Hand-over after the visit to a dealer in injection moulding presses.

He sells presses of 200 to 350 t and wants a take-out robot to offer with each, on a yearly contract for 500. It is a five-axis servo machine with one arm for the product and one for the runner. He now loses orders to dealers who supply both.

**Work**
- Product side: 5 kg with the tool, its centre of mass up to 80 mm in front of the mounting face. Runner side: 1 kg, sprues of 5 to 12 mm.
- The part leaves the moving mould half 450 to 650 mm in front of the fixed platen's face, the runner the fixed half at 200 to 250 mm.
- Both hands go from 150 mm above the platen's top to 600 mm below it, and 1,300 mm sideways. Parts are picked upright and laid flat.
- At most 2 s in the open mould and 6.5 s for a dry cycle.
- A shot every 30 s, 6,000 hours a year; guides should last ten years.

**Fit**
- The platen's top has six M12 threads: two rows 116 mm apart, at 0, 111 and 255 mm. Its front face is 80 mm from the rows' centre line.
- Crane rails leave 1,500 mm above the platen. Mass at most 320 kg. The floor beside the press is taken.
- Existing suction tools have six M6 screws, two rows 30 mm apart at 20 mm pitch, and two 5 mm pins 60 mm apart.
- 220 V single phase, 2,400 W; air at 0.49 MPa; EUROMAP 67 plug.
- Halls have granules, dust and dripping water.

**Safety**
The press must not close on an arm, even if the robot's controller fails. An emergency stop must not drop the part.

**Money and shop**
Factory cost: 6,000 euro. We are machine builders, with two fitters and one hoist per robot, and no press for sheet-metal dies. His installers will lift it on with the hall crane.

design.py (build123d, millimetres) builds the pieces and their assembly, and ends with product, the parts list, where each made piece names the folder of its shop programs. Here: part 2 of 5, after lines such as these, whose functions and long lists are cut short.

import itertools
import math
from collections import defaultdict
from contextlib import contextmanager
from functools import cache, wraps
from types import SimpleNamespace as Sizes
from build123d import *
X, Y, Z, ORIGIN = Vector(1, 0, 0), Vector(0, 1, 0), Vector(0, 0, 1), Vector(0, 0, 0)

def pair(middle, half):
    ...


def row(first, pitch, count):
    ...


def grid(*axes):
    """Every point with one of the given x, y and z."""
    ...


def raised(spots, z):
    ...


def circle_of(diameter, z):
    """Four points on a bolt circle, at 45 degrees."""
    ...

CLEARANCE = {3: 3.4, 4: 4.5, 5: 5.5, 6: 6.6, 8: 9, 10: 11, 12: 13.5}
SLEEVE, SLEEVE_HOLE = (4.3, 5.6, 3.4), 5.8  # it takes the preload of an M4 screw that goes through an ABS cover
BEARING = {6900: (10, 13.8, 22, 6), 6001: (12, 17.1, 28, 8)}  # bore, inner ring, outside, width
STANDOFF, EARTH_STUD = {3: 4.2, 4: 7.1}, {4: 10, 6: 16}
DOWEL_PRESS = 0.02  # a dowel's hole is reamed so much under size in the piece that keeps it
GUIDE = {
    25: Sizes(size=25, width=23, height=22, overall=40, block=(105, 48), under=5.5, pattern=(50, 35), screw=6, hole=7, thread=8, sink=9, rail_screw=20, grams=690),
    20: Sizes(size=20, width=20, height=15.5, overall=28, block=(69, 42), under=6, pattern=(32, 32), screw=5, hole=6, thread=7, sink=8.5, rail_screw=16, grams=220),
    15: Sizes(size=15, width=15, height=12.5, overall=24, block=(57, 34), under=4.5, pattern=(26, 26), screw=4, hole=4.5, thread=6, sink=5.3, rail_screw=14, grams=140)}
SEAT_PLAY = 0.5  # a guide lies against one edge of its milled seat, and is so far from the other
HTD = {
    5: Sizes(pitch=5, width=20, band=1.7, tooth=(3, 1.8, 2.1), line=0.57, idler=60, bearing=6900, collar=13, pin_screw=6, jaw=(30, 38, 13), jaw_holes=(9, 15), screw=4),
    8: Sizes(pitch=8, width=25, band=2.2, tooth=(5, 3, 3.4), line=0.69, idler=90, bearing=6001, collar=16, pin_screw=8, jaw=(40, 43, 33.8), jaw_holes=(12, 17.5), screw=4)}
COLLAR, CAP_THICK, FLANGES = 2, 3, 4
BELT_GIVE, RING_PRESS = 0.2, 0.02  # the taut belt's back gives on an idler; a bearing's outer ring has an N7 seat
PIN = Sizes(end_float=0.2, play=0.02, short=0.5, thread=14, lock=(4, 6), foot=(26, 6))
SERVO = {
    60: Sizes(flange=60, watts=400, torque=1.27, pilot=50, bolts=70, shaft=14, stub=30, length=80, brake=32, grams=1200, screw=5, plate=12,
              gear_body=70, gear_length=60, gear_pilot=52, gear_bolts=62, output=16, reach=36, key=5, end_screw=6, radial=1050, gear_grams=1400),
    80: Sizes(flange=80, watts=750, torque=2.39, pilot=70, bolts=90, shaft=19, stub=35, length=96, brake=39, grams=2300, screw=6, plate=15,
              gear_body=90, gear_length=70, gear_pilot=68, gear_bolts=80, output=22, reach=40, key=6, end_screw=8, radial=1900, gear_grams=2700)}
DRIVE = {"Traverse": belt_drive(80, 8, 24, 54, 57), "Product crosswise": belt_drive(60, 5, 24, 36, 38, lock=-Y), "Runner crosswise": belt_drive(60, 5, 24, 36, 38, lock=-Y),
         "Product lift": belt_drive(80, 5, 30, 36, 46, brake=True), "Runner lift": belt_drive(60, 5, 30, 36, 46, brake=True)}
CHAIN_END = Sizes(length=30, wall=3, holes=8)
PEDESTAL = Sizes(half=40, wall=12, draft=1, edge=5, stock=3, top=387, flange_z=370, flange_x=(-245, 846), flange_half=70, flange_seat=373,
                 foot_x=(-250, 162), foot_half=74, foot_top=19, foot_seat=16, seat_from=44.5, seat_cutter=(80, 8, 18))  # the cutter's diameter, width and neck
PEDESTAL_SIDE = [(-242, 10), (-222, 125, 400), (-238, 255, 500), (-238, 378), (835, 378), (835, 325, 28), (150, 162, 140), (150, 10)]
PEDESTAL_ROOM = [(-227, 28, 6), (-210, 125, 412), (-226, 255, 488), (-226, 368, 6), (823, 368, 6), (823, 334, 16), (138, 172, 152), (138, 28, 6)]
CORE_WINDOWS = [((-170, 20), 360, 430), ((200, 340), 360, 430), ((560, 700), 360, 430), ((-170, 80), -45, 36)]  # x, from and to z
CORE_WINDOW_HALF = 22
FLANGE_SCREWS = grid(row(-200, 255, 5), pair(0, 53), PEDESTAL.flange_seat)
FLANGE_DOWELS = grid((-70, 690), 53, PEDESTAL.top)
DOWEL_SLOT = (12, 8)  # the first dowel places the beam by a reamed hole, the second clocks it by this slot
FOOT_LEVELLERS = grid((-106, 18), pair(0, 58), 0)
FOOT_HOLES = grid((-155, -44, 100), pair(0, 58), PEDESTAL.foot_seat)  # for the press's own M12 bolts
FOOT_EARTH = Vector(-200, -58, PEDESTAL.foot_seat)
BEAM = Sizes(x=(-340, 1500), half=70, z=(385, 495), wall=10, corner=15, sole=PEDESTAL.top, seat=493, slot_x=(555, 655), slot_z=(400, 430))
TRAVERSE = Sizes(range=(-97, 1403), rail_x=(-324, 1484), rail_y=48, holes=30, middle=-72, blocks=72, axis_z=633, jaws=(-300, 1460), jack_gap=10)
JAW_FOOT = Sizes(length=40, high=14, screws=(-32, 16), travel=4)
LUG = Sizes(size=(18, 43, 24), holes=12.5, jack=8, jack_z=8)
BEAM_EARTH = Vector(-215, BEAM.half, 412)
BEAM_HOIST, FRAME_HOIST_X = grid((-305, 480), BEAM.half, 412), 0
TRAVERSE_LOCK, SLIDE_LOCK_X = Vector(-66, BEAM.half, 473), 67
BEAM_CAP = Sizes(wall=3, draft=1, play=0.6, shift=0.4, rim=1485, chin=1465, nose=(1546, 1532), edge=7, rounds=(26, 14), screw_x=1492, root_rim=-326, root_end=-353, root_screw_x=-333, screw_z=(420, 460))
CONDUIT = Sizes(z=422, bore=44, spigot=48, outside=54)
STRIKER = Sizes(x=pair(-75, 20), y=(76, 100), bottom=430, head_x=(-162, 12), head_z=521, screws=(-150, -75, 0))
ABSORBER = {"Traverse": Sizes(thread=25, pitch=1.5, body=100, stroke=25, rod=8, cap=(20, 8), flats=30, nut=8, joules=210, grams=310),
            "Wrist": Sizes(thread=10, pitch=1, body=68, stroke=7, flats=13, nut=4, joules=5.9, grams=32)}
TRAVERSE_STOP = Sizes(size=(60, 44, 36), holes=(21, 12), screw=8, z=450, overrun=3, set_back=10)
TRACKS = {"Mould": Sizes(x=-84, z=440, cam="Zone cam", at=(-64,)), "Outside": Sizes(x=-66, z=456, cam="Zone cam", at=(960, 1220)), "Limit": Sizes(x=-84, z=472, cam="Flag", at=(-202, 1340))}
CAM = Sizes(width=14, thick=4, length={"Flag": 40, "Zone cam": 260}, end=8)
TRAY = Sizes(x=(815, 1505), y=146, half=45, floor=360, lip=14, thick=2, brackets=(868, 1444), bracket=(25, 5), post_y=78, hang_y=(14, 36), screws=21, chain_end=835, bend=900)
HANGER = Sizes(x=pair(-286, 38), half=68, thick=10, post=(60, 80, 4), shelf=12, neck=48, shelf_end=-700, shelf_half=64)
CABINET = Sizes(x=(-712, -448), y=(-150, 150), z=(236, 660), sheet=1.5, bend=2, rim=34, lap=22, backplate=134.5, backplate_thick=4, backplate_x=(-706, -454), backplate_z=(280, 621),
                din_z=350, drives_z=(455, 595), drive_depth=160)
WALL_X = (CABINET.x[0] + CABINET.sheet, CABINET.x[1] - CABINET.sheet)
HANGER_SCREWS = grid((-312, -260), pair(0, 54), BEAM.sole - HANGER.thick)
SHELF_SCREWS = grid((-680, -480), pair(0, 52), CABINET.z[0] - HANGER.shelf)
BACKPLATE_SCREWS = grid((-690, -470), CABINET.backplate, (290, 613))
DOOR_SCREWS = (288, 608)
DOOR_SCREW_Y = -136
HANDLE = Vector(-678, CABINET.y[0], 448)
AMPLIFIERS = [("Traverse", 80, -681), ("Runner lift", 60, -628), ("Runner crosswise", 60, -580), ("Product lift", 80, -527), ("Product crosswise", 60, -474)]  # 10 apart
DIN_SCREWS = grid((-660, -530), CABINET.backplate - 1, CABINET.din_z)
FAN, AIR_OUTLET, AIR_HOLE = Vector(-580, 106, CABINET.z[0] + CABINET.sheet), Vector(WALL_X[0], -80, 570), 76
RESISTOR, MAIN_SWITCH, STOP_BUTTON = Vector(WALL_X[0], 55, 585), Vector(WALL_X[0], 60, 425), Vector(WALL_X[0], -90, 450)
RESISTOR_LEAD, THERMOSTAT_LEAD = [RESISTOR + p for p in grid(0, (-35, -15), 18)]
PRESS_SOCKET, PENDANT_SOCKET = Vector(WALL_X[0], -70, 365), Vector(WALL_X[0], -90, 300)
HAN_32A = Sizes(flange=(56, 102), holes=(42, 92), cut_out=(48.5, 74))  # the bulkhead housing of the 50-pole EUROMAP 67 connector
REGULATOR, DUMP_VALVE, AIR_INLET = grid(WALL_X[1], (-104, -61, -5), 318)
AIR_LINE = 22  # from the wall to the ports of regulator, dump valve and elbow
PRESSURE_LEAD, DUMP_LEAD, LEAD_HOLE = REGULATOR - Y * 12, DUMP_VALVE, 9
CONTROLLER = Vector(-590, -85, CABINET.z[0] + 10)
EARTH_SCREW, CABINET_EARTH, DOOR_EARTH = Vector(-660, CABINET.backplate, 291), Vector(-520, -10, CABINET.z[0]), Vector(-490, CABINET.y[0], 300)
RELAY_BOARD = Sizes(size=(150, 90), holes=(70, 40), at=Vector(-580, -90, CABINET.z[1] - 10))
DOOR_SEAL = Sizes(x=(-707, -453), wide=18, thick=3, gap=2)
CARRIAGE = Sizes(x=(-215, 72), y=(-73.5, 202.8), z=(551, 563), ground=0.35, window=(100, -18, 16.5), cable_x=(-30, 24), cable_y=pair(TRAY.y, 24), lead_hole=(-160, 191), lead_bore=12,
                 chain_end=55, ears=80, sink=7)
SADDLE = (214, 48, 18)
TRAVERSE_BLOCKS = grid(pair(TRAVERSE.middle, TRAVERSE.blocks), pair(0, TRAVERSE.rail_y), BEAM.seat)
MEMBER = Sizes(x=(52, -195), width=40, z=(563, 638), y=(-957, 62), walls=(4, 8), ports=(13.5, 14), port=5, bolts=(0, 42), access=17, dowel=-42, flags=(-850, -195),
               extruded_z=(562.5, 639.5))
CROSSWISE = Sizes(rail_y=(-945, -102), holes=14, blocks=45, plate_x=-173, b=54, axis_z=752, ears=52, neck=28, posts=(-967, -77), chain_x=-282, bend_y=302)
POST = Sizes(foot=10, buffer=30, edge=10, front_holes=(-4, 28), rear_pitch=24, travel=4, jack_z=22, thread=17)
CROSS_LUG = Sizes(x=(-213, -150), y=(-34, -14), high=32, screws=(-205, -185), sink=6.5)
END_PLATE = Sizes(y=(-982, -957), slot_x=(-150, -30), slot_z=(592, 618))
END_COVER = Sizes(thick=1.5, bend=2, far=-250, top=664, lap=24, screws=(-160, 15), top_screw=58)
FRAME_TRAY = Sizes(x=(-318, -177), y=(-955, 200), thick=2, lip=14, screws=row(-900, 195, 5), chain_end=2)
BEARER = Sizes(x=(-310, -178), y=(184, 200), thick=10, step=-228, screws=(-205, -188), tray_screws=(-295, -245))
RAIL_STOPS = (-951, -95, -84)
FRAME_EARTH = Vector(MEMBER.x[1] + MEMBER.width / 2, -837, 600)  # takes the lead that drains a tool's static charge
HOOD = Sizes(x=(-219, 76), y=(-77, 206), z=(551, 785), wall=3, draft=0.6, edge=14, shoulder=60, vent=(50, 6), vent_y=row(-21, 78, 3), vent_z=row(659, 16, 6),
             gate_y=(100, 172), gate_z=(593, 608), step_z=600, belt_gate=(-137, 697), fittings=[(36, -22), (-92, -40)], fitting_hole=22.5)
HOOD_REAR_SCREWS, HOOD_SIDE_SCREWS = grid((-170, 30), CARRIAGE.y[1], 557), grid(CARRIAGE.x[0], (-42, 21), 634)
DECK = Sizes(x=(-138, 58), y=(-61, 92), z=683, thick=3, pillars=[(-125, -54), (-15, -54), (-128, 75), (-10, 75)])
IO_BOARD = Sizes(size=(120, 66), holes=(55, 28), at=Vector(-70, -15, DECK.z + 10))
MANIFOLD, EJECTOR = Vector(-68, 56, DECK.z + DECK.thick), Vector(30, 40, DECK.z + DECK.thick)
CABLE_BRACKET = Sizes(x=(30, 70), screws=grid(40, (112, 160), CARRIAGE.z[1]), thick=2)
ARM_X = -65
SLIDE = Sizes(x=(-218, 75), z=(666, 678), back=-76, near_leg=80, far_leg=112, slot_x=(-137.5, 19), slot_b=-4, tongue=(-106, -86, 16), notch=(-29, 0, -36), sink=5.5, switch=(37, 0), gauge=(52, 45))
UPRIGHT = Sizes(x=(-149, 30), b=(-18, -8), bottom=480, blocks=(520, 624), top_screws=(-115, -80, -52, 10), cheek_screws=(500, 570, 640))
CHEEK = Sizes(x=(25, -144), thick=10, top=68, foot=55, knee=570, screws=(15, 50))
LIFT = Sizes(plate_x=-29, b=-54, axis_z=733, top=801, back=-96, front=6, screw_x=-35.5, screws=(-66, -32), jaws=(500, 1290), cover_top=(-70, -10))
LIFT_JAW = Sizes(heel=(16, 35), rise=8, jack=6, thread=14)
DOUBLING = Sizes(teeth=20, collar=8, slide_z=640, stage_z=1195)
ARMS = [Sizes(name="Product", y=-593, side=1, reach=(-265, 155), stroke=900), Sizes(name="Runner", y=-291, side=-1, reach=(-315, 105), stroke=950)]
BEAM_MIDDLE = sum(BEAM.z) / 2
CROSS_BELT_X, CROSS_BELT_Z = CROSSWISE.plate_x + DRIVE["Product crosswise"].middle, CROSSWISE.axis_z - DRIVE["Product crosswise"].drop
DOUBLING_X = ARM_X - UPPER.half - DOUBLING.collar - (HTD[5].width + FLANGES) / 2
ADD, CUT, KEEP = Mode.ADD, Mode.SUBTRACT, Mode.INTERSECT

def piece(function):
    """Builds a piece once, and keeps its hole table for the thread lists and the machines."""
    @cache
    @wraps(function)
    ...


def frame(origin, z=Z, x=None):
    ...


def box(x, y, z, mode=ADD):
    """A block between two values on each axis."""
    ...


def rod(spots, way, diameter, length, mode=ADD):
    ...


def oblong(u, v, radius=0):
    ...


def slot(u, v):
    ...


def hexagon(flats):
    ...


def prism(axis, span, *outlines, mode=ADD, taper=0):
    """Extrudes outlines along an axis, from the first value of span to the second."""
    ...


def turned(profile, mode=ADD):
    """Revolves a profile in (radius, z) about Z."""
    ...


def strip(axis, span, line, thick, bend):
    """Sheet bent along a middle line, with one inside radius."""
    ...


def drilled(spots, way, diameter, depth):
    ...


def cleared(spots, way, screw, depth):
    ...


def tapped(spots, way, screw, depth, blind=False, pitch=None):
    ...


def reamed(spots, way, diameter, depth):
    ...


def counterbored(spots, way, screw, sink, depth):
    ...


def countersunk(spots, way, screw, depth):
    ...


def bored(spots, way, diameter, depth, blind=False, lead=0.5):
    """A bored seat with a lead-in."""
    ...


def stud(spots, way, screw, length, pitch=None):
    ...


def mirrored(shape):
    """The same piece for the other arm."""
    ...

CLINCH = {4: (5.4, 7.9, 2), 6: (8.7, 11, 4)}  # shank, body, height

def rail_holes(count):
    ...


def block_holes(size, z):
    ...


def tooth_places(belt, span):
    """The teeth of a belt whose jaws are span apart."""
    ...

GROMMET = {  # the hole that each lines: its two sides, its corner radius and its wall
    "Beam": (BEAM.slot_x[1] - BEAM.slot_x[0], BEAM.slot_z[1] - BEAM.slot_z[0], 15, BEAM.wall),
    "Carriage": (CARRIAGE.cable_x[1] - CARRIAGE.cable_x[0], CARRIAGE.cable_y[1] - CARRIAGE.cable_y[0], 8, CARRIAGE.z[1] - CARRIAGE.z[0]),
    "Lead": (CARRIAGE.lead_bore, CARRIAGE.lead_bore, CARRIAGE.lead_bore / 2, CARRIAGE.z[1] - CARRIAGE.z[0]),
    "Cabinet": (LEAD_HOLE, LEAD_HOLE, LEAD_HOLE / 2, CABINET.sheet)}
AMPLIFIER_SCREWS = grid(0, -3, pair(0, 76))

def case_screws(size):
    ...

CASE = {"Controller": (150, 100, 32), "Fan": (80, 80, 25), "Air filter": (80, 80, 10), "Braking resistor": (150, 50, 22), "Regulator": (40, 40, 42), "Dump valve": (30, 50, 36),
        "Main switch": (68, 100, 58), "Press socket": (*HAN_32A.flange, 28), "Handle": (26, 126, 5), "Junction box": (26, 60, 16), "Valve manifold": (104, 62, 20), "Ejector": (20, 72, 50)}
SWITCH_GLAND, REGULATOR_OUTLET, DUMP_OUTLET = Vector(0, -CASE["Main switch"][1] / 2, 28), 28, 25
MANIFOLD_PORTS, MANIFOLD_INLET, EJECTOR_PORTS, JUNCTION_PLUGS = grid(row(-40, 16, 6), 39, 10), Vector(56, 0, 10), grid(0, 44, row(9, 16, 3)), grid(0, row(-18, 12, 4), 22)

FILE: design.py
@piece
def make_unit(name):
    """A bought unit that stands on z = 0. Most are screwed from behind."""
    wide, long, high = CASE[name]
    with BuildPart() as part:
        prism("Z", (0, high), oblong(pair(0, wide / 2), pair(0, long / 2), 3))
        if name == "Fan":
            rod([ORIGIN], Z, wide - 4, high, CUT)
            rod([ORIGIN], Z, 32, high)
            with Locations(Z * (high / 2)), PolarLocations(27, 7):
                Box(24, 18, 1.5, rotation=(40, 0, 0))
        elif name == "Air filter":
            prism("Z", (high - 3, high), *[oblong(pair(0, 28), pair(y, 2.5)) for y in row(-28, 8, 8)], mode=CUT)
        elif name == "Main switch":
            rod([Z * high], Z, 54, 8)
            prism("Z", (high + 8, high + 26), oblong(pair(0, 6), pair(0, 24), 4))
            tapped([SWITCH_GLAND], Y, 16, 9, blind=True, pitch=1.5)
        elif name == "Dump valve":
            rod([Z * AIR_LINE], X, 15, DUMP_OUTLET)
            rod([Z * AIR_LINE], Y, 22, 52)
            rod([Z * AIR_LINE], -Y, 16, 48)
        elif name == "Controller":
            prism("Z", (high, high + 8), *[oblong(pair(x, 14), pair(-30, 6)) for x in row(-51, 34, 4)], oblong(pair(0, 50), pair(32, 5)))
        elif name == "Braking resistor":
            prism("X", pair(0, wide / 2), *[oblong(pair(y, 2), (high - 4, high)) for y in row(-16, 8, 5)], mode=CUT)
        elif name == "Regulator":
            rod([Z * AIR_LINE], -Y, 34, 76)
            rod([Z * AIR_LINE], Y, 26, 44)
            rod([Z * high], Z, 30, 10)
            rod([Z * AIR_LINE], -X, 16, 34)
            rod([Z * AIR_LINE], X, 16, REGULATOR_OUTLET)
        elif name == "Press socket":
            prism("Z", (5, high), oblong(pair(0, wide), pair(0, long)), mode=CUT)
            prism("Z", (5, high), oblong(*[pair(0, side / 2 + 3.5) for side in HAN_32A.cut_out], 5))
            prism("Z", (high - 12, high), oblong(*[pair(0, side / 2) for side in HAN_32A.cut_out], 3), mode=CUT)
        elif name == "Handle":
            prism("Z", (high, high + 8), oblong(pair(0, 9), pair(0, long / 2 - 2), 4))
            prism("Z", (high + 2, high + 8), oblong(pair(0, 5), pair(0, long / 2 - 16), 3), mode=CUT)
        elif name == "Junction box":
            rod(JUNCTION_PLUGS, -Z, 9, 6)
        elif name == "Valve manifold":
            prism("Z", (high, high + 32), *[oblong(pair(x, 9), (-36, 26), 1) for x in row(-30, 20, 4)])
            rod(MANIFOLD_PORTS, -Y, 11, 8)
            rod([MANIFOLD_INLET], -X, 13, 4)
        elif name == "Ejector":
            rod([Z * high], Z, 16, 20)
            rod(EJECTOR_PORTS, -Y, 11, 8)
        if name in ("Controller", "Air filter"):
            cleared(unit_screws(name), Z, 4, high)
        else:
            tapped(unit_screws(name), Z, 4, 5 if name == "Press socket" else 9, blind=name != "Press socket")
    return part.part


def unit_screws(name):
    wide, long, _ = CASE[name]
    if name == "Press socket":
        return grid(*[pair(0, span / 2) for span in HAN_32A.holes], 0)
    return case_screws(CASE[name]) if wide > 45 else grid(0, pair(0, long / 2 - 7), 0)


PANEL_FITTING = {"Buzzer": (44, 30), "Breather": (40, 27), "Stop button": (40, 32), "Pendant socket": (28, 16)}


@piece
def make_panel_fitting(name):
    """A round unit for a 22 mm panel hole; it bears on z = 0."""
    across, high = PANEL_FITTING[name]
    with BuildPart() as part:
        if name == "Stop button":
            turned([(0, 0), (15, 0), (15, 14), (10, 14), (10, 22), (across / 2, 22), (across / 2, high, 7), (0, high)])
        else:
            turned([(0, 0), (across / 2, 0), (across / 2, high, 5), (0, high)])
        stud([ORIGIN], -Z, 22, 12, pitch=1.5)
        rod([Z * -12], -Z, 19, 16)
    return part.part


GAUGE_SCREWS = grid(0, pair(0, 25), 0)


@piece
def make_vacuum_switch():
    with BuildPart() as part:
        prism("Z", (0, 6), oblong(pair(0, 9), pair(0, 31), 3))
        prism("Y", pair(0, 19), oblong(pair(0, 11), (6, 32), 4))
        rod([Vector(0, -11, 32)], Z, 9, 8)
        cleared(GAUGE_SCREWS, Z, 4, 6)
    return part.part


@piece
def make_pillar():
    with BuildPart() as part:
        prism("Z", (0, DECK.z - CARRIAGE.z[1]), hexagon(8))
        stud([ORIGIN], -Z, 5, 8)
        tapped([Z * (DECK.z - CARRIAGE.z[1])], -Z, 5, 10, blind=True)
    return part.part


BULKHEAD_MOUTH = 16


@piece
def make_bulkhead_elbow():
    """A push-in elbow that goes through a wall; the outer tube comes from +x."""
    with BuildPart() as part:
        prism("Z", (0, 5), hexagon(19))
        rod([Z * 5], Z, 15, AIR_LINE + 2.5)
        rod([Z * AIR_LINE], X, 14, BULKHEAD_MOUTH)
        stud([ORIGIN], -Z, 16, 14, pitch=1.5)
    return part.part


@piece
def make_door_seal():
    """It is stuck behind a pan's flange, and closes the gap between that and the door."""
    s = DOOR_SEAL
    with BuildPart() as part:
        box(s.x, (CABINET.y[0] + CABINET.sheet, CABINET.y[0] + CABINET.sheet + s.thick), pair(0, s.wide / 2))
        box(s.x, (CABINET.y[0], CABINET.y[0] + CABINET.sheet), pair(0, s.gap / 2))
    return part.part


# ================================================================ Pedestal and beam
@cache
def pedestal_casting():
    """The outside as it leaves the sand, parted at y = 0, with stock on the top and under the foot."""
    p = PEDESTAL
    with BuildPart() as half:
        prism("Y", (0, p.half), PEDESTAL_SIDE, taper=p.draft)
        fillet([e for e in half.faces().sort_by(Axis.Y)[-1].edges() if p.foot_top < e.center().Z < p.flange_z], p.edge)
        prism("Y", (0, p.flange_half), oblong(p.flange_x, (p.flange_z, p.top + p.stock)), taper=p.draft)
        prism("Y", (0, p.foot_half), oblong(p.foot_x, (-p.stock, p.foot_top)), taper=p.draft)
        roots = [e for e in half.edges() if 1 < e.center().Y < p.half + 1 and p.foot_x[0] + 2 < e.center().X < p.flange_x[1] - 2
                 and all(abs(v.Z - p.flange_z) < 1.5 and v.X > p.flange_x[0] + 2 or abs(v.Z - p.foot_top) < 1.5 and v.X < p.foot_x[1] - 2 for v in e.vertices())]
        fillet(roots, p.edge - 1)
        fillet([e for e in half.edges() if e.center().Y > p.flange_half - 1 and e.bounding_box().size.X < 1 and e.center().Z < p.foot_top], 12)
        mirror(about=Plane.XZ)
    return half.part


@cache
def pedestal_core():
    """The room inside, with the prints that carry it through the flange and the foot"""
    with BuildPart() as half:
        prism("Y", (0, PEDESTAL.half - PEDESTAL.wall), PEDESTAL_ROOM, taper=PEDESTAL.draft)
        fillet(half.faces().sort_by(Axis.Y)[-1].edges(), 4)
        for x, bottom, top in CORE_WINDOWS:
            prism("Z", (bottom, top), oblong(x, (0, CORE_WINDOW_HALF))[:2] + oblong(x, (0, CORE_WINDOW_HALF), 15)[2:])
        mirror(about=Plane.XZ)
    return half.part


def seat_centres(screws):
    """The middle of the round flat that a disc cutter leaves under each screw head."""
    return [Vector(s.X, math.copysign(PEDESTAL.seat_from + PEDESTAL.seat_cutter[0] / 2, s.Y), s.Z) for s in screws]


FLANGE_SEATS, FOOT_SEATS = seat_centres(FLANGE_SCREWS), seat_centres(FOOT_HOLES + [FOOT_EARTH])


@piece
def make_pedestal():
    p, casting, core = PEDESTAL, pedestal_casting(), pedestal_core()
    with BuildPart() as part:
        add(casting)
        add(core, mode=CUT)
        box((-400, 1000), pair(0, 100), (0, p.top), KEEP)
        rod(FLANGE_SEATS, -Z, *p.seat_cutter[:2], CUT)
        rod(FOOT_SEATS, Z, *p.seat_cutter[:2], CUT)
        cleared([Vector(s.X, s.Y, p.top) for s in FLANGE_SCREWS], -Z, 10, p.top - p.flange_seat)
        reamed(FLANGE_DOWELS, -Z, 8 - DOWEL_PRESS, p.top - p.flange_z)
        cleared(raised(FOOT_HOLES, 0), Z, 12, p.foot_seat)
        tapped(FOOT_LEVELLERS, Z, 12, p.foot_top)
        tapped(raised([FOOT_EARTH], 0), Z, 6, p.foot_seat)
    return part.part


def jaw_places():
    """Each traverse jaw, on the beam's top, with its x axis pointing away from the belt."""
    return [frame((x, 0, BEAM.z[1]), Z, X * way) for x, way in zip(TRAVERSE.jaws, (-1, 1))]


def lug_places():
    """Each tension lug lies under the belt, and its screw pushes the jaw outward."""
    return [at * Pos(-HTD[8].jaw[0] / 2 - JAW_FOOT.length - TRAVERSE.jack_gap - LUG.size[0] / 2, 0, 0) for at in jaw_places()]


def traverse_stop_places():
    """Each stop on the beam's rear wall, with its y axis pointing at the striker."""
    s, a = TRAVERSE_STOP, ABSORBER["Traverse"]
    reach = s.overrun + a.cap[1] + a.stroke + s.set_back + s.size[1] / 2
    return [frame((x + end + way * reach, BEAM.half, s.z), Y, Z * -way) for x, end, way in zip(STRIKER.x, TRAVERSE.range, (-1, 1))]


def cam_places(cam):
    return [frame((x, BEAM.half, track.z), Y, X) for track in TRACKS.values() if track.cam == cam for x in track.at]


def cam_holes(cam):
    return grid(pair(0, CAM.length[cam] / 2 - CAM.end), 0, 0)


def seen_from(places, spots):
    """Spots of a piece, in the frame in which its copies stand."""
    return [(at * Pos(s)).position for at in places for s in spots]


TRAVERSE_RAIL_SCREWS = grid([sum(TRAVERSE.rail_x) / 2 + x for x in rail_holes(TRAVERSE.holes)], pair(0, TRAVERSE.rail_y), BEAM.seat)
RAIL_SHOULDERS = (GUIDE[25].width / 2 - TRAVERSE.rail_y, TRAVERSE.rail_y - GUIDE[25].width / 2 - SEAT_PLAY)  # the front rail lies against its shoulder, the rear one is set by the dial
LUG_HOLES = grid(0, pair(0, LUG.holes), 0)
JAW_FOOT_HOLES = grid(JAW_FOOT.screws[0], pair(0, JAW_FOOT.screws[1]), 0)
TRAVERSE_STOP_HOLES = grid(*[pair(0, half) for half in TRAVERSE_STOP.holes], 0)
CAM_SCREWS = [s for cam in CAM.length for s in seen_from(cam_places(cam), cam_holes(cam))]
TRAY_HANGERS = grid(TRAY.brackets, TRAY.hang_y, BEAM.sole)
CAP_SCREWS = {end: grid(x, BEAM.half, BEAM_CAP.screw_z) for end, x in (("root", BEAM_CAP.root_screw_x), ("nose", BEAM_CAP.screw_x))}


def dowel_slot(stock=0):
    far = FLANGE_DOWELS[1]
    return slot(pair(far.X, DOWEL_SLOT[0] / 2 - stock), pair(far.Y, DOWEL_SLOT[1] / 2 - stock))


@piece
def make_beam():
    b = BEAM
    with BuildPart() as part:
        prism("X", b.x, oblong(pair(0, b.half), b.z, b.corner))
        prism("X", b.x, oblong(pair(0, b.half - b.wall), (b.z[0] + b.wall, b.z[1] - b.wall), b.corner - b.wall), mode=CUT)
        for shoulder, edge in zip(RAIL_SHOULDERS, pair(0, b.half)):
            box(b.x, (shoulder, edge), (b.seat, b.z[1]), CUT)
        box(b.x, pair(0, b.half), (b.z[0], b.sole), CUT)
        prism("Y", (b.half - b.wall, b.half), slot(b.slot_x, b.slot_z), mode=CUT)  # the cables leave here
        tapped(TRAVERSE_RAIL_SCREWS, -Z, 6, b.wall - (b.z[1] - b.seat))
        tapped(seen_from(lug_places(), LUG_HOLES), -Z, 8, b.wall)
        tapped(seen_from(jaw_places(), JAW_FOOT_HOLES), -Z, 6, b.wall)
        tapped(raised(FLANGE_SCREWS, b.sole), Z, 10, b.wall)
        reamed(FLANGE_DOWELS[:1], Z, 8, b.wall)
        prism("Z", (b.sole, b.sole + b.wall), dowel_slot(), mode=CUT)
        tapped(raised(HANGER_SCREWS, b.sole), Z, 8, b.wall)
        tapped(TRAY_HANGERS, Z, 6, b.wall)
        tapped(seen_from(traverse_stop_places(), TRAVERSE_STOP_HOLES), -Y, TRAVERSE_STOP.screw, b.wall)
        tapped(CAM_SCREWS + CAP_SCREWS["root"] + CAP_SCREWS["nose"], -Y, 4, b.wall)
        tapped([BEAM_EARTH, TRAVERSE_LOCK], -Y, 6, b.wall)
        tapped(BEAM_HOIST, -Y, 12, b.wall)
    return part.part


@cache
def cap_body(end, inset):
    """A beam cap's outside, or with inset its inside, run on past its rim. Its screws draw it toward the beam's rear wall by its shift."""
    c = BEAM_CAP
    tube_end, way, top, bottom = (BEAM.x[1], 1, *c.nose) if end == "nose" else (BEAM.x[0], -1, c.root_end, c.root_end)
    start, grow = tube_end - way * 50, c.wall + c.play + 50 * math.tan(math.radians(c.draft)) - inset
    face = Plane((0.5 * (top + bottom), 0, BEAM_MIDDLE), z_dir=(way * (BEAM.z[1] - BEAM.z[0]), 0, way * (bottom - top))).offset(-inset)
    with BuildPart() as part:
        prism("X", (start, start + way * 120), oblong(pair(-c.shift, BEAM.half + grow), (BEAM.sole - grow, BEAM.z[1] + grow)), taper=c.draft)
        split(bisect_by=face, keep=Keep.BOTTOM)
        for level, radius in zip((0, -1), c.rounds if end == "nose" else (c.rounds[1],) * 2):
            fillet(part.faces().filter_by(GeomType.PLANE).sort_by(Axis(ORIGIN, X * way))[-1].edges().sort_by(Axis.Z)[level], radius - inset)
        fillet([e for e in part.edges() if abs(e.center().Y) > BEAM.half / 2 and (e.center().X - start) * way > 1], c.edge - inset)
    return part.part


def cap_rim(end):
    """What lies behind a cap's rim, in (x, z)."""
    c = BEAM_CAP
    if end == "root":
        return oblong((c.root_rim, c.root_rim + 100), (300, 600))
    return [(c.rim - 100, 600), (c.rim, 600), (c.rim, 412, 70), (c.chin - 8, 372), (c.chin - 8, 330), (c.rim - 100, 330)]


def cap_screw_seats(end):
    c, tube_end = BEAM_CAP, BEAM.x[end == "nose"]
    return [s + Y * (c.wall + c.play - c.shift + abs(s.X - tube_end) * math.tan(math.radians(c.draft))) for s in CAP_SCREWS[end]]


@piece
def make_cap(end):
    outside, inside = cap_body(end, 0), cap_body(end, BEAM_CAP.wall)
    with BuildPart() as part:
        add(outside)
        add(inside, mode=CUT)
        prism("Y", pair(0, 100), cap_rim(end), mode=CUT)
        if end == "root":
            rod([Vector(BEAM_CAP.root_end, 0, CONDUIT.z)], X, CONDUIT.spigot, BEAM_CAP.wall, CUT)
        drilled([s + Y * 0.1 for s in cap_screw_seats(end)], -Y, SLEEVE_HOLE, BEAM_CAP.wall + 0.2)
    return part.part


def jaw_screws(belt, z):
    return grid(pair(0, belt.jaw_holes[0]), pair(0, belt.jaw_holes[1]), z)


def belt_seat(belt, floor, end):
    """A channel as deep as the belt's band, with grooves for its teeth; the cap is screwed down solid on the ledges beside it."""
    half, ledge = belt.tooth[0] / 2 + 0.1, floor + belt.band
    prism("Z", (floor, ledge), oblong((-belt.jaw[0], end), pair(0, belt.width / 2 + 0.5), half), mode=CUT)
    prism("Z", (floor - belt.tooth[2] - 0.1, ledge), *[slot(pair(x, half), pair(0, belt.width / 2 + half)) for x in tooth_places(belt, 0)], mode=CUT)


def jaw_body(belt, end):
    """The belt's toothed side lies on z = 0."""
    length, width, thick = belt.jaw
    box(pair(0, length / 2), pair(0, width / 2), (-thick, belt.band))
    belt_seat(belt, 0, end)
    tapped(jaw_screws(belt, belt.band), -Z, belt.screw, thick + belt.band)


def jaw_slots():
    half = CLEARANCE[6] / 2
    return [slot(pair(s.X, half + JAW_FOOT.travel), pair(s.Y, half)) for s in JAW_FOOT_HOLES]


@piece
def make_traverse_jaw():
    """It slides on the beam, guided by the screws in its foot, which hold it once the belt is taut."""
    belt, foot = HTD[8], JAW_FOOT
    length, width, thick = belt.jaw
    with BuildPart() as part:
        box((-length / 2 - foot.length, -length / 2), pair(0, width / 2), (-thick, foot.high - thick))
        prism("Z", (-thick, foot.high - thick), *jaw_slots(), mode=CUT)
        jaw_body(belt, length)
    return part.part


@piece
def make_doubling_jaw():
    with BuildPart() as part:
        jaw_body(HTD[5], HTD[5].jaw[0])
    return part.part


@piece
def make_lift_jaw():
    """It hangs on its jack screw, which the heel puts in line with the belt"""
    belt, j = HTD[5], LIFT_JAW
    length, width, thick = belt.jaw
    with BuildPart() as part:
        box((length / 2, j.heel[0]), pair(0, width / 2), (-thick, belt.band))
        box(j.heel, pair(0, width / 2), (-thick, j.rise))
        jaw_body(belt, j.heel[0])
        tapped([Vector(j.heel[1], 0, belt.band / 2)], -X, j.jack, j.thread, blind=True)
    return part.part


@piece
def make_belt_cap(pitch):
    belt = HTD[pitch]
    with BuildPart() as part:
        prism("Z", (0, CAP_THICK), oblong(pair(0, belt.jaw[0] / 2), pair(0, belt.jaw[1] / 2), 2))
        cleared(jaw_screws(belt, 0), Z, belt.screw, CAP_THICK)
    return part.part


LUG_JACK = Vector(-LUG.size[0] / 2, 0, LUG.jack_z)


@piece
def make_lug():
    thick, width, high = LUG.size
    with BuildPart() as part:
        prism("Z", (0, high), oblong(pair(0, thick / 2), pair(0, width / 2), 2))
        counterbored([s + Z * high for s in LUG_HOLES], -Z, 8, 8.5, high)
        tapped([LUG_JACK], X, LUG.jack, thick)
    return part.part


ABSORBER_AXIS = sum(STRIKER.y) / 2 - BEAM.half


@piece
def make_traverse_stop():
    """It holds a shock absorber, which points along +y"""
    s, a = TRAVERSE_STOP, ABSORBER["Traverse"]
    width, thick, high = s.size
    with BuildPart() as part:
        prism("Z", (0, high), oblong(pair(0, width / 2), pair(0, thick / 2), 2))
        counterbored(raised(TRAVERSE_STOP_HOLES, high), -Z, s.screw, s.screw + 0.5, high)
        tapped([Vector(0, thick / 2, ABSORBER_AXIS)], -Y, a.thread, thick, pitch=a.pitch)
    return part.part


@piece
def make_cam(cam):
    """A steel strip that a traverse switch sees."""
    with BuildPart() as part:
        prism("Z", (0, CAM.thick), oblong(pair(0, CAM.length[cam] / 2), pair(0, CAM.width / 2), 2))
        countersunk(raised(cam_holes(cam), CAM.thick), -Z, 4, CAM.thick)
    return part.part


TRAY_SCREWS = grid(TRAY.brackets, pair(TRAY.y, TRAY.screws), TRAY.floor)


@piece
def make_tray():
    t = TRAY
    front, rear, floor = t.y - t.half, t.y + t.half, t.floor - t.thick / 2
    with BuildPart() as part:
        strip("X", t.x, [(front, floor + t.lip), (front, floor), (rear, floor), (rear, floor + t.lip)], t.thick, t.thick)
        cleared(TRAY_SCREWS + grid(pair(t.chain_end, CHAIN_END.holes), t.y, t.floor), -Z, 4, t.thick)
    return part.part


@piece
def make_tray_bracket():
    t = TRAY
    width, thick = t.bracket
    top, bottom = BEAM.sole - thick / 2, t.floor - t.thick - thick / 2
    with BuildPart() as part:
        strip("X", pair(0, width / 2), [(t.hang_y[0] - 14, top), (t.post_y, top), (t.post_y, bottom), (t.y + t.half, bottom)], thick, thick)
        cleared(grid(0, t.hang_y, BEAM.sole), -Z, 6, thick)
        cleared(grid(0, pair(t.y, t.screws), t.floor - t.thick), -Z, 4, thick)
    return part.part


# ================================================================ Cabinet
HANGER_MIDDLE = sum(HANGER.x) / 2


@piece
def make_hanger_plate():
    with BuildPart() as part:
        prism("Z", (BEAM.sole - HANGER.thick, BEAM.sole), oblong(HANGER.x, pair(0, HANGER.half), 5))
        cleared(HANGER_SCREWS, Z, 8, HANGER.thick)
    return part.part


@piece
def make_hanger_post():
    deep, wide, wall = HANGER.post
    span = (0, BEAM.sole - HANGER.thick - CABINET.z[0])
    with BuildPart() as part:
        prism("Z", span, oblong(pair(0, deep / 2), pair(0, wide / 2), 2 * wall))
        prism("Z", span, oblong(pair(0, deep / 2 - wall), pair(0, wide / 2 - wall), wall), mode=CUT)
    return part.part


@piece
def make_shelf():
    h, top = HANGER, CABINET.z[0]
    side = [(h.x[1], h.neck, 6), (CABINET.x[1] + 40, h.neck, 40), (CABINET.x[1], h.shelf_half, 40), (h.shelf_end, h.shelf_half, 10)]
    with BuildPart() as part:
        prism("Z", (top - h.shelf, top), side + [(x, -y, r) for x, y, r in side[::-1]])
        drilled([Vector(HANGER_MIDDLE, 0, top)], -Z, 12, h.shelf)  # vents the welded post
        cleared(SHELF_SCREWS, Z, 6, h.shelf)
    return part.part


def cabinet_pan(z, way):
    """A pan whose flanges point up or down round the walls."""
    c = CABINET
    skin, inset = c.sheet / 2, c.sheet + c.bend
    for axis, span, across in (("Y", c.y, c.x), ("X", c.x, c.y)):
        near, far, floor, rim = across[0] + skin, across[1] - skin, z + way * skin, z + way * c.rim
        strip(axis, (span[0] + inset, span[1] - inset), [(near, rim), (near, floor), (far, floor), (far, rim)], c.sheet, c.bend)


def unit_holes(name, at):
    return seen_from([at], unit_screws(name))


FAN_PLACE, INLET_PLACE, OUTLET_PLACE = frame(FAN), frame(FAN - Z * CABINET.sheet, -Z, X), frame(AIR_OUTLET, -X, Y)
CONTROLLER_PLACE, RELAY_BOARD_PLACE, HANDLE_PLACE = frame(CONTROLLER), frame(RELAY_BOARD.at, -Z, X), frame(HANDLE, -Y, X)
WALL_UNITS = {"Braking resistor": frame(RESISTOR, -X, Y), "Main switch": frame(MAIN_SWITCH, -X, -Y), "Press socket": frame(PRESS_SOCKET, -X, Z)}
SIDE_UNITS = {"Regulator": frame(REGULATOR, X, Y), "Dump valve": frame(DUMP_VALVE, X, Y)}
REAR_WALL = CABINET.y[1] - CABINET.sheet
WALL_Z = (CABINET.z[0] + 4, CABINET.z[1] - 4)
WALL_FRONT = CABINET.y[0] + 5


def board_holes(board, z=0):
    return grid(pair(0, board.holes[0]), pair(0, board.holes[1]), z)


CONTROLLER_POSTS = raised(unit_holes("Controller", CONTROLLER_PLACE), CABINET.z[0])
RELAY_BOARD_POSTS = raised(seen_from([RELAY_BOARD_PLACE], board_holes(RELAY_BOARD)), CABINET.z[1])


@piece
def make_cabinet_floor():
    c = CABINET
    with BuildPart() as part:
        cabinet_pan(c.z[0], 1)
        drilled([FAN], -Z, AIR_HOLE, c.sheet)
        drilled([s + Z * HANGER.shelf for s in SHELF_SCREWS], Z, CLINCH[6][0], c.sheet)
        cleared(unit_holes("Fan", FAN_PLACE), -Z, 4, c.sheet)
        drilled(CONTROLLER_POSTS, Z, STANDOFF[4], c.sheet)
        drilled([CABINET_EARTH], Z, 6, c.sheet)
    return part.part


@piece
def make_cabinet_roof():
    """It is closed, against drips and granules."""
    c = CABINET
    with BuildPart() as part:
        cabinet_pan(c.z[1], -1)
        drilled(RELAY_BOARD_POSTS, -Z, STANDOFF[3], c.sheet)
    return part.part


@piece
def make_cabinet_wall():
    """The outer side, with the switches, the sockets and the braking resistor, and the back."""
    c = CABINET
    left, rear = WALL_X[0] + c.sheet / 2, REAR_WALL - c.sheet / 2
    with BuildPart() as part:
        strip("Z", WALL_Z, [(left, WALL_FRONT), (left, rear), (WALL_X[1], rear)], c.sheet, c.bend)
        drilled(grid(WALL_X[0], DOOR_SCREW_Y, DOOR_SCREWS), X, CLINCH[4][0], c.sheet)
        drilled([STOP_BUTTON, PENDANT_SOCKET], X, HOOD.fitting_hole, c.sheet)
        drilled([AIR_OUTLET], X, AIR_HOLE, c.sheet)
        drilled([MAIN_SWITCH], X, 20, c.sheet)
        drilled([RESISTOR_LEAD, THERMOSTAT_LEAD], X, LEAD_HOLE, c.sheet)
        prism("X", (WALL_X[0], WALL_X[0] + c.sheet), oblong(pair(PRESS_SOCKET.Y, HAN_32A.cut_out[1] / 2), pair(PRESS_SOCKET.Z, HAN_32A.cut_out[0] / 2), 3), mode=CUT)
        cleared([s for name, place in {**WALL_UNITS, "Air filter": OUTLET_PLACE}.items() for s in unit_holes(name, place)], X, 4, c.sheet)
        drilled([Vector(s.X, REAR_WALL, s.Z) for s in BACKPLATE_SCREWS], -Y, STANDOFF[4], c.sheet)
    return part.part


@piece
def make_cabinet_side():
    """The side toward the beam, where the air and the conduit come in."""
    c = CABINET
    right, lap = WALL_X[1] - c.sheet / 2, REAR_WALL - 1.5 * c.sheet
    with BuildPart() as part:
        strip("Z", WALL_Z, [(right, WALL_FRONT), (right, lap), (right - 13, lap)], c.sheet, c.bend)
        drilled(grid(WALL_X[1], DOOR_SCREW_Y, DOOR_SCREWS), -X, CLINCH[4][0], c.sheet)
        drilled([Vector(WALL_X[1], 0, CONDUIT.z)], -X, CONDUIT.spigot, c.sheet)
        drilled([AIR_INLET], -X, 16.3, c.sheet)
        drilled([PRESSURE_LEAD, DUMP_LEAD], -X, LEAD_HOLE, c.sheet)
        cleared([s for name, place in SIDE_UNITS.items() for s in unit_holes(name, place)], -X, 4, c.sheet)
    return part.part


@piece
def make_door():
    c = CABINET
    left, right, front = c.x[0] + c.sheet / 2, c.x[1] - c.sheet / 2, c.y[0] + c.sheet / 2
    with BuildPart() as part:
        strip("Z", (c.z[0] + c.rim + DOOR_SEAL.gap, c.z[1] - c.rim - DOOR_SEAL.gap), [(left, c.y[0] + c.lap), (left, front), (right, front), (right, c.y[0] + c.lap)], c.sheet, c.bend)
        cleared(grid(c.x[0], DOOR_SCREW_Y, DOOR_SCREWS), X, 4, c.sheet)
        cleared(grid(c.x[1], DOOR_SCREW_Y, DOOR_SCREWS), -X, 4, c.sheet)
        cleared(unit_holes("Handle", HANDLE_PLACE), Y, 4, c.sheet)
        drilled([DOOR_EARTH], Y, 4, c.sheet)
    return part.part


AMPLIFIER_PLACES = [Pos(x, CABINET.backplate, sum(CABINET.drives_z) / 2) for _, _, x in AMPLIFIERS]


@piece
def make_backplate():
    c = CABINET
    with BuildPart() as part:
        prism("Y", (c.backplate, c.backplate + c.backplate_thick), oblong(c.backplate_x, c.backplate_z, 4))
        cleared(BACKPLATE_SCREWS, Y, 4, c.backplate_thick)
        tapped([Vector(s.X, c.backplate, s.Z) for s in seen_from(AMPLIFIER_PLACES, AMPLIFIER_SCREWS) + DIN_SCREWS + [EARTH_SCREW]], Y, 4, c.backplate_thick)
    return part.part


def bare_board(board):
    with BuildPart() as part:
        prism("Z", (0, 1.6), oblong(pair(0, board.size[0] / 2), pair(0, board.size[1] / 2)))
        drilled(board_holes(board), Z, 3.2, 1.6)
    return part.part


@piece
def make_relay_board():
    """Two brake relays and seven interlock relays for the press"""
    return bare_board(RELAY_BOARD)


@piece
def make_io_board():
    """Valve drivers and switch inputs on an RS-485 line"""
    return bare_board(IO_BOARD)


# ================================================================ Carriage
def carriage_block_screws(z):
    return [Vector(b.X + s.X, b.Y + s.Y, z) for b in TRAVERSE_BLOCKS for s in block_holes(25, 0)]


@piece
def make_saddle_bar():
    length, width, thick = SADDLE
    with BuildPart() as part:
        prism("Z", (0, thick), oblong(pair(0, length / 2), pair(0, width / 2), 2))
        cleared([s + X * x for x in pair(0, TRAVERSE.blocks) for s in block_holes(25, thick)], -Z, 6, thick)
    return part.part

TRAVERSE_PLATE_Y = DRIVE["Traverse"].middle
TRAVERSE_EARS = grid(pair(TRAVERSE.middle, CARRIAGE.ears), TRAVERSE_PLATE_Y + SERVO[80].plate / 2, CARRIAGE.z[1])
STRIKER_SCREWS = grid(STRIKER.screws, sum(STRIKER.y) / 2, CARRIAGE.z[1])
STRIKER_SWITCHES = [Vector(track.x, STRIKER.y[1], track.z) for track in TRACKS.values()]


@piece
def make_carriage_plate():
    """Both faces are ground. The screws of the traverse blocks lie between the frame's members."""
    c = CARRIAGE
    top, thick = c.z[1], c.z[1] - c.z[0]
    with BuildPart() as part:
        prism("Z", c.z, oblong(c.x, c.y, 2)[:2] + oblong(c.x, c.y, 12)[2:])
        prism("Z", c.z, oblong(pair(TRAVERSE.middle, c.window[0]), c.window[1:], 3), oblong(c.cable_x, c.cable_y, GROMMET["Carriage"][2]), mode=CUT)
        counterbored(carriage_block_screws(top), -Z, 6, c.sink, thick)
        tapped(grid(MEMBER.x, MEMBER.bolts, top), -Z, 8, thick)
        reamed(grid(MEMBER.x, MEMBER.dowel, top), -Z, 8 - DOWEL_PRESS, thick)
        tapped(TRAVERSE_EARS + raised(BEARER_SCREWS, top), -Z, 6, thick)
        cleared(STRIKER_SCREWS, -Z, 10, thick)
        tapped([Vector(x, y, top) for x, y in DECK.pillars], -Z, 5, thick)
        tapped(grid(pair(c.chain_end, CHAIN_END.holes), TRAY.y, top) + CABLE_BRACKET.screws, -Z, 4, thick)
        drilled([Vector(*c.lead_hole, top)], -Z, c.lead_bore, thick)  # for the leads of the traverse switches
        tapped(HOOD_REAR_SCREWS, -Y, 4, 11, blind=True)
    return part.part


@piece
def make_striker():
    """It meets the shock absorbers and carries the traverse switches"""
    s, top, thick = STRIKER, CARRIAGE.z[0], STRIKER.y[1] - STRIKER.y[0]
    with BuildPart() as part:
        prism("Y", s.y, [(s.x[0], s.bottom, 2), (s.x[1], s.bottom, 2), (s.x[1], s.head_z, 20), (s.head_x[1], s.head_z, 2), (s.head_x[1], top, 2), (s.head_x[0], top, 2),
                         (s.head_x[0], s.head_z, 2), (s.x[0], s.head_z, 20)])
        tapped(STRIKER_SWITCHES, -Y, 8, thick, pitch=1)
        cleared([Vector(TRAVERSE_LOCK.X, s.y[1], TRAVERSE_LOCK.Z)], -Y, 6, thick)
        tapped(raised(STRIKER_SCREWS, top), -Z, 10, 20, blind=True)
    return part.part


def idler_centres(d, z=0):
    return grid(pair(0, d.spread), -d.rise - BELT_GIVE, z)


def drive_plate(name, outline, lock_edge):
    """The plate of a belt drive: the pulley's axis is Z, the belt runs along X below it, and the reducer lies behind. The pins' set screws go in from the edge at y = lock_edge."""
    d = DRIVE[name]
    s, pin = d.servo, BEARING[d.belt.bearing][0]
    prism("Z", (-s.plate, 0), outline)
    bored([ORIGIN], -Z, s.output + 10, s.plate)
    bored([Z * -s.plate], Z, s.gear_pilot, 4.5, blind=True)
    counterbored(circle_of(s.gear_bolts, 0), -Z, s.screw, s.screw + 0.5, s.plate)
    reamed(idler_centres(d), -Z, pin, s.plate)
    tapped(grid(pair(0, d.spread), lock_edge, -s.plate / 2), d.lock, PIN.lock[0], abs(idler_centres(d)[0].Y - lock_edge) - pin / 2 + 0.5)


def both_sides(half):
    return half + [(-c[0], *c[1:]) for c in half[::-1]]


EAR = {"Traverse": 15, "Crosswise": 47}


@piece
def make_traverse_drive_plate():
    seat, reach, head = CARRIAGE.z[1] - TRAVERSE.axis_z, CARRIAGE.ears + 8, SERVO[80].gear_body / 2
    ear = seat + EAR["Traverse"]
    with BuildPart() as part:
        drive_plate("Traverse", both_sides([(reach, seat), (reach, ear), (CARRIAGE.ears - 12, ear, 6), (head, head, 10)]), seat)
        cleared(grid(pair(0, CARRIAGE.ears), ear, -SERVO[80].plate / 2), -Y, 6, EAR["Traverse"])
    return part.part


@piece
def make_idler(pitch):
    belt = HTD[pitch]
    seat, deep = BEARING[belt.bearing][2] - RING_PRESS, BEARING[belt.bearing][3]
    r, wide = belt.idler / 2, belt.width + FLANGES
    half = [((seat + RING_PRESS) / 2 - 1.5, deep), (seat / 2, deep), (seat / 2, 0.5), (seat / 2 + 0.5, 0), (r - 0.5, 0), (r, 0.5)]
    with BuildPart() as part:
        turned(half + [(u, wide - z) for u, z in half[::-1]])
    return part.part


def pin_end(belt, collar):
    return collar + belt.width + FLANGES + PIN.end_float


@piece
def make_idler_pin(pitch, plate):
    """A solid pin with a spigot in its plate; a screw and washer in its end keep the bearings on."""
    belt = HTD[pitch]
    seat, end, back = BEARING[belt.bearing][0] / 2, pin_end(belt, COLLAR), PIN.short - plate
    spigot = seat - PIN.play / 2
    with BuildPart() as part:
        turned([(0, back), (spigot - 0.4, back), (spigot, back + 0.4), (spigot, 0), (belt.collar / 2, 0), (belt.collar / 2, COLLAR), (seat, COLLAR), (seat, end - 0.4), (seat - 0.4, end), (0, end)])
        tapped([Z * end], -Z, belt.pin_screw, PIN.thread, blind=True)
    return part.part


@piece
def make_return_pin():
    """A hollow pin on a wide foot; one screw clamps it to the upper stage."""
    belt, collar, (foot, thick) = HTD[5], DOUBLING.collar, PIN.foot
    seat, bore, end = BEARING[belt.bearing][0] / 2, CLEARANCE[belt.pin_screw] / 2, pin_end(belt, collar)
    with BuildPart() as part:
        turned([(bore, 0), (foot / 2, 0), (foot / 2, thick), (belt.collar / 2, thick), (belt.collar / 2, collar), (seat, collar), (seat, end - 0.4), (seat - 0.4, end), (bore, end)])
    return part.part


BEARER_TRAY_SCREWS, BEARER_SCREWS = [grid(x, sum(BEARER.y) / 2, z) for x, z in ((BEARER.tray_screws, MEMBER.z[0]), (BEARER.screws, CARRIAGE.z[0] - BEARER.thick))]


@piece
def make_bearer():
    """It reaches out under the hood's rim and carries the rear end of the frame's tray"""
    b, under, top = BEARER, CARRIAGE.z[0], MEMBER.z[0] - FRAME_TRAY.thick
    with BuildPart() as part:
        prism("Y", b.y, [(b.x[0], under - b.thick, 2), (b.x[1], under - b.thick, 2), (b.x[1], under), (b.step, under, 6.5), (b.step, top), (b.x[0], top)])
        cleared(BEARER_SCREWS, Z, 6, b.thick)
        tapped(raised(BEARER_TRAY_SCREWS, top), -Z, 4, 9, blind=True)
    return part.part


@piece
def make_cable_bracket():
    """The cables are tied to it where they rise from the chain."""
    c = CABLE_BRACKET
    foot, back = CARRIAGE.z[1] + c.thick / 2, c.x[1] - c.thick / 2
    with BuildPart() as part:
        strip("Y", (HOOD.gate_y[0] - 2, HOOD.gate_y[1] + 2), [(c.x[0], foot), (back, foot), (back, HOOD.gate_z[0] + 22)], c.thick, c.thick)
        prism("X", (c.x[1] - c.thick, c.x[1]), *[slot(pair(y, 2), pair(HOOD.gate_z[0] + 11, 5)) for y in row(112, 16, 4)], mode=CUT)
        cleared(c.screws, Z, 4, c.thick)
    return part.part


@piece
def make_deck():
    d = DECK
    with BuildPart() as part:
        prism("Z", (d.z, d.z + d.thick), oblong(d.x, d.y, 4))
        cleared([Vector(x, y, d.z) for x, y in d.pillars], Z, 5, d.thick)
        drilled([IO_BOARD.at + s for s in board_holes(IO_BOARD, -10)], Z, STANDOFF[3], d.thick)
        cleared(unit_holes("Valve manifold", Pos(MANIFOLD)) + unit_holes("Ejector", Pos(EJECTOR)), -Z, 4, d.thick)
    return part.part


@cache
def hood_body(inset):
    h = HOOD
    with BuildPart() as part:
        prism("Z", (h.z[0], h.z[1] - inset), oblong((h.x[0] + inset, h.x[1] - inset), (h.y[0] + inset, h.y[1] - inset)), taper=h.draft)
        fillet(part.faces().sort_by(Axis.Z)[-1].edges().sort_by(Axis.Y)[-1], h.shoulder - inset)
        fillet([e for e in part.edges() if e.center().Z > h.z[0] + 1 and (e.bounding_box().size.X < 100 or e.center().Y < h.y[0] + 10)], h.edge - inset)
    return part.part


def notch(span, top):
    """A notch up from the hood's rim, with draft for the mould's shut-off."""
    lean = (top - HOOD.z[0]) * math.tan(math.radians(1))
    return [(span[0] - lean, HOOD.z[0] - 1), (span[1] + lean, HOOD.z[0] - 1), (span[1], top, 3), (span[0], top, 3)]


@cache
def hood_notches():
    h, near = HOOD, MEMBER.x[0] - MEMBER.width / 2
    with BuildPart() as part:
        prism("Y", (h.y[0] - 1, h.y[0] + h.edge), notch((near - 3, h.x[1] + 5), MEMBER.extruded_z[1] + 1), notch((h.x[0] - 5, h.belt_gate[0]), h.belt_gate[1]))
        prism("X", (h.x[1] - 6, h.x[1] + 1), notch((h.y[0], MEMBER.y[1] + 2), h.step_z), notch(h.gate_y, h.gate_z[0]))
        prism("X", (h.x[0] - 1, h.x[0] + 6), notch(h.gate_y, h.gate_z[1]))
    return part.part


def hood_vents():
    return [slot(pair(y, HOOD.vent[0] / 2), pair(z, HOOD.vent[1] / 2)) for y in HOOD.vent_y for z in HOOD.vent_z]


def hood_screw_seats():
    lean = lambda s: (s.Z - HOOD.z[0]) * math.tan(math.radians(HOOD.draft))
    return [Vector(s.X, HOOD.y[1] - lean(s), s.Z) for s in HOOD_REAR_SCREWS], [Vector(HOOD.x[0] + lean(s), s.Y, s.Z) for s in HOOD_SIDE_SCREWS]


@piece
def make_hood():
    h, outside, inside, notches = HOOD, hood_body(0), hood_body(HOOD.wall), hood_notches()
    rear, side = hood_screw_seats()
    with BuildPart() as part:
        add(outside)
        add([inside, notches], mode=CUT)
        prism("X", pair(h.x[1], 8), *hood_vents(), mode=CUT)
        prism("X", pair(h.x[0], 8), *hood_vents(), mode=CUT)  # the far vents
        rod([Vector(x, y, h.z[1]) for x, y in h.fittings], -Z, h.fitting_hole, h.wall, CUT)
        drilled([s + Y * 0.1 for s in rear], -Y, SLEEVE_HOLE, h.wall + 0.2)
        drilled([s - X * 0.1 for s in side], X, SLEEVE_HOLE, h.wall + 0.2)
    return part.part


# ================================================================ Crosswise frame
MEMBER_MIDDLE = sum(MEMBER.z) / 2
CROSS_RAIL_SCREWS = [sum(CROSSWISE.rail_y) / 2 + y for y in rail_holes(CROSSWISE.holes)]
POST_PLACES = {end: frame((CROSS_BELT_X, y, MEMBER.z[1]), Z, Y * way) for end, y, way in zip(("Front", "Rear"), CROSSWISE.posts, (1, -1))}
POST_HOLES = {"Front": grid(POST.front_holes[0], pair(0, POST.front_holes[1]), 0), "Rear": grid(row(0, -POST.rear_pitch, 2), MEMBER.x[1] - CROSS_BELT_X, 0)}
POST_HEIGHT = round(CROSS_BELT_Z - HTD[5].band - MEMBER.z[1], 2)
CROSS_LUG_SCREWS = grid(CROSS_LUG.screws, sum(CROSS_LUG.y) / 2, MEMBER.z[1])
CROSS_JACK = Vector(CROSS_BELT_X, CROSS_LUG.y[1], MEMBER.z[1] + POST.jack_z)


def post_screws(end):
    return seen_from([POST_PLACES[end]], POST_HOLES[end])


def member_access(x):
    """The slot through which the member's two bolts go down to its bottom wall."""
    half = MEMBER.access / 2
    return slot(pair(x, half), (MEMBER.bolts[0] - half, MEMBER.bolts[1] + half))


def member_ports(x, y):
    return grid(pair(x, MEMBER.ports[0]), y, pair(MEMBER_MIDDLE, MEMBER.ports[1]))


def member_section(x):
    """The outline and the hollow of the frame's profile, as it is extruded."""
    half, inner, boss = MEMBER.width / 2, MEMBER.width / 2 - MEMBER.walls[0], MEMBER.ports[0] - 5
    bosses = [(u, MEMBER_MIDDLE + z + v, 1) for z in pair(0, MEMBER.ports[1]) for u, v in ((inner, -5), (boss, -5), (boss, 5), (inner, 5))]
    hollow = both_sides([(inner, MEMBER.z[0] + MEMBER.walls[1], 2), *bosses, (inner, MEMBER.z[1] - MEMBER.walls[1], 2)])
    return oblong(pair(x, half), MEMBER.extruded_z, 1), [(x + u, v, r) for u, v, r in hollow]


def member_seat(which):
    """The milled width of a member's top. The near one keeps a shoulder for its rail; the far rail is set by the slides."""
    x = MEMBER.x[which == "far"]
    return (x - MEMBER.width / 2, x + (MEMBER.width if which == "far" else GUIDE[20].width) / 2)


@piece
def make_member(which):
    m, x = MEMBER, MEMBER.x[which == "far"]
    top, wall = m.z[1], m.walls[1]
    outline, hollow = member_section(x)
    with BuildPart() as part:
        prism("Y", m.y, outline)
        prism("Y", m.y, hollow, mode=CUT)
        rod(member_ports(x, m.y[0]), Y, m.port, m.y[1] - m.y[0], CUT)
        box(member_seat(which), m.y, (top, m.extruded_z[1]), CUT)
        box(pair(x, m.width / 2), m.y, (m.extruded_z[0], m.z[0]), CUT)
        tapped(member_ports(x, m.y[0]), Y, 6, 19, blind=True)
        tapped(grid(x, CROSS_RAIL_SCREWS, top), -Z, 5, wall)
        prism("Z", (top - wall, top), member_access(x), mode=CUT)
        cleared(grid(x, m.bolts, m.z[0]), Z, 8, wall)
        reamed(grid(x, m.dowel, m.z[0]), Z, 8, wall)
        if which == "near":
            tapped(grid(x, RAIL_STOPS, top), -Z, 6, wall)
            tapped(grid(SLIDE.switch[0], m.flags, top), -Z, 4, 10, blind=True)
            tapped(grid(SLIDE_LOCK_X, [arm.y for arm in ARMS], m.extruded_z[1]), -Z, 5, 6, blind=True)
        else:
            tapped(post_screws("Rear") + CROSS_LUG_SCREWS, -Z, 6, wall)
            tapped(grid(x, FRAME_TRAY.screws, m.z[0]), Z, 5, wall)
            tapped(HOOD_SIDE_SCREWS, X, 4, 11, blind=True)
            tapped([FRAME_EARTH], -X, 4, m.walls[0])
    return part.part


END_MIDDLE = sum(END_PLATE.y) / 2


@piece
def make_end_plate():
    e = END_PLATE
    with BuildPart() as part:
        prism("Y", e.y, oblong(CARRIAGE.x, MEMBER.z, 1.5))
        prism("Y", e.y, slot(e.slot_x, e.slot_z), mode=CUT)
        counterbored([s for x in MEMBER.x for s in member_ports(x, e.y[0])], Y, 6, 6.5, e.y[1] - e.y[0])
        tapped(post_screws("Front"), -Z, 6, 11, blind=True)
        tapped([Vector(FRAME_HOIST_X, END_MIDDLE, MEMBER.z[1])], -Z, 10, 22, blind=True)
        tapped(grid(END_COVER.screws, END_MIDDLE, MEMBER.z[0]), Z, 4, 10, blind=True)
        tapped(grid(END_COVER.top_screw - 6, END_MIDDLE, MEMBER.z[1]), -Z, 4, 10, blind=True)
    return part.part


@piece
def make_end_cover():
    c, (bottom, top) = END_COVER, MEMBER.z
    inside = END_PLATE.y[0] - c.bend
    face, back, near, skin = inside - c.thick / 2, END_PLATE.y[0] + c.lap, CARRIAGE.x[1], c.thick / 2
    tab = (c.top_screw - 24, near - c.bend)
    with BuildPart() as part:
        prism("Y", (inside - c.thick, inside), [(c.far, bottom + c.bend), (near - c.bend, bottom + c.bend), (near - c.bend, top - c.bend), (tab[0], top - c.bend), (tab[0], top - 6),
                                                (tab[0] - 3, top - 6), (tab[0] - 3, top + 3, 2), (-70, c.top, 60), (c.far, c.top, 12)])
        strip("X", (c.far, near - c.bend), [(face, bottom + 10), (face, bottom - skin), (back, bottom - skin)], c.thick, c.bend)
        strip("X", tab, [(face, top - 10), (face, top + skin), (back - 3, top + skin)], c.thick, c.bend)
        strip("Z", (bottom + c.bend, top - c.bend), [(near - 10, face), (near + skin, face), (near + skin, back)], c.thick, c.bend)
        prism("Y", (inside - c.thick, inside), slot(END_PLATE.slot_x, END_PLATE.slot_z), mode=CUT)
        cleared(grid(c.screws, END_MIDDLE, bottom), -Z, 4, c.thick)
        cleared(grid(c.top_screw - 6, END_MIDDLE, top), Z, 4, c.thick)
    return part.part


@piece
def make_frame_tray():
    t, top = FRAME_TRAY, MEMBER.z[0]
    lip, floor, clear = t.x[0] + t.thick / 2, top - t.thick / 2, HOOD.x[0] - 1
    wing, front = END_COVER.far - 2, END_PLATE.y[0] - 3
    with BuildPart() as part:
        prism("Z", (top - t.thick, top), [(lip + 10, front), (wing, front, 3), (wing, t.y[0], 3), (t.x[1], t.y[0], 3), (t.x[1], HOOD.y[0] - 3, 3), (clear, HOOD.y[0] - 3, 3), (clear, t.y[1], 3), (lip + 10, t.y[1])])
        strip("Y", (front, t.y[1]), [(lip, floor + t.lip), (lip, floor), (lip + 12, floor)], t.thick, t.thick)
        cleared(grid(MEMBER.x[1], t.screws, top), -Z, 5, t.thick)
        cleared(BEARER_TRAY_SCREWS, -Z, 4, t.thick)
        cleared([Vector(CROSSWISE.chain_x, y, top) for arm in ARMS for y in pair(arm.y + arm.side * t.chain_end, CHAIN_END.holes)], -Z, 4, t.thick)
    return part.part


def post_slots():
    half = CLEARANCE[6] / 2
    return [slot(pair(s.X, half + POST.travel), pair(s.Y, half)) for s in POST_HOLES["Rear"]]


@piece
def make_belt_post(end):
    """It holds one end of the crosswise belt. A jack screw draws the rear one back on its slots, to set the tension."""
    belt, holes = HTD[5], POST_HOLES[end]
    long, half, ledge = belt.jaw[0] / 2, belt.jaw[1] / 2, POST_HEIGHT + belt.band
    with BuildPart() as part:
        box(pair(0, long), pair(0, half), (0, ledge))
        if end == "Front":
            prism("Z", (0, POST.foot), oblong(pair(0, long), pair(0, holes[-1].Y + POST.edge), 3))
            cleared(holes, Z, 6, POST.foot)
        else:
            tail, (outer, inner) = holes[-1].X - POST.edge - POST.travel, pair(holes[0].Y, POST.edge)
            prism("Z", (0, POST.foot), [(long, half), (-long, half), (tail, inner, 8), (tail, outer, 3), (long, outer, 3)])
            prism("Z", (0, POST.foot), *post_slots(), mode=CUT)
            tapped([Vector(-long, 0, POST.jack_z)], X, 6, POST.thread, blind=True)
        belt_seat(belt, POST_HEIGHT, 2 * long)
        tapped(jaw_screws(belt, ledge), -Z, belt.screw, 11, blind=True)
        tapped([Vector(long, 0, POST.buffer)], -X, 5, 10, blind=True)
    return part.part


@piece
def make_crosswise_lug():
    """It stands on the far member, and holds the rear post's jack screw in line with the belt"""
    c, top = CROSS_LUG, MEMBER.z[1] + CROSS_LUG.high
    with BuildPart() as part:
        prism("Z", (MEMBER.z[1], top), oblong(c.x, c.y, 2))
        counterbored(raised(CROSS_LUG_SCREWS, top), -Z, 6, c.sink, c.high)
        cleared([CROSS_JACK], -Y, 6, c.y[1] - c.y[0])
    return part.part


# ================================================================ Slides
def slide_block_screws(z):
    return [Vector(x + s.X, b + s.Y, z) for x in MEMBER.x for b in pair(0, CROSSWISE.blocks) for s in block_holes(20, 0)]


SLIDE_FRAME_SCREWS = grid(UPRIGHT.top_screws, sum(UPRIGHT.b) / 2, SLIDE.z[1]) + grid(CHEEK.x, CHEEK.screws, SLIDE.z[1])
CROSS_PLATE_MIDDLE = CROSSWISE.plate_x - SERVO[60].plate / 2
CROSS_EARS = grid(CROSS_PLATE_MIDDLE, pair(CROSSWISE.b, CROSSWISE.ears), SLIDE.z[1])
SLIDE_BUFFER = Vector(MEMBER.x[1], SLIDE.far_leg, sum(SLIDE.z) / 2)


@piece
def make_slide_plate():
    """Its slot has a notch for the lower idler of the lift, and a tongue that meets the buffer of the upper stage."""
    s = SLIDE
    top, thick = s.z[1], s.z[1] - s.z[0]
    (tongue_far, tongue_near, tip), (notch_far, notch_near, floor) = s.tongue, s.notch
    with BuildPart() as part:
        prism("Z", s.z, [(s.x[0], s.back, 3), (s.x[1], s.back, 3), (s.x[1], s.near_leg, 3), (s.slot_x[1], s.near_leg, 3), (s.slot_x[1], s.slot_b, 6.5),
                         (notch_near, s.slot_b, 2), (notch_near, floor, 6.5), (notch_far, floor, 6.5), (notch_far, s.slot_b, 2),
                         (tongue_near, s.slot_b, 6.5), (tongue_near, tip, 2), (tongue_far, tip, 2), (tongue_far, s.slot_b, 6.5),
                         (s.slot_x[0], s.slot_b, 6.5), (s.slot_x[0], s.far_leg, 3), (s.x[0], s.far_leg, 3)])
        cleared([Vector(SLIDE_LOCK_X, 0, top)], -Z, 5, thick)
        counterbored(slide_block_screws(top) + SLIDE_FRAME_SCREWS, -Z, 5, s.sink, thick)
        cleared(grid(LIFT.screw_x, LIFT.screws, top), -Z, 6, thick)
        tapped(CROSS_EARS, -Z, 5, thick)
        tapped([Vector(*s.switch, top)], -Z, 8, thick, pitch=1)
        tapped([Vector(*s.gauge, top) + p for p in GAUGE_SCREWS], -Z, 4, thick)
        tapped([SLIDE_BUFFER], -Y, 5, 10, blind=True)
    return part.part


@piece
def make_runner_slide_plate():
    return mirrored(make_slide_plate())


def upright_block_screws(b):
    return [Vector(ARM_X + s.X, b, z + s.Y) for z in UPRIGHT.blocks for s in block_holes(20, 0)]


def doubling_screws(b, z):
    return grid(pair(DOUBLING_X, HTD[5].jaw_holes[1]), b, pair(z, HTD[5].jaw_holes[0]))
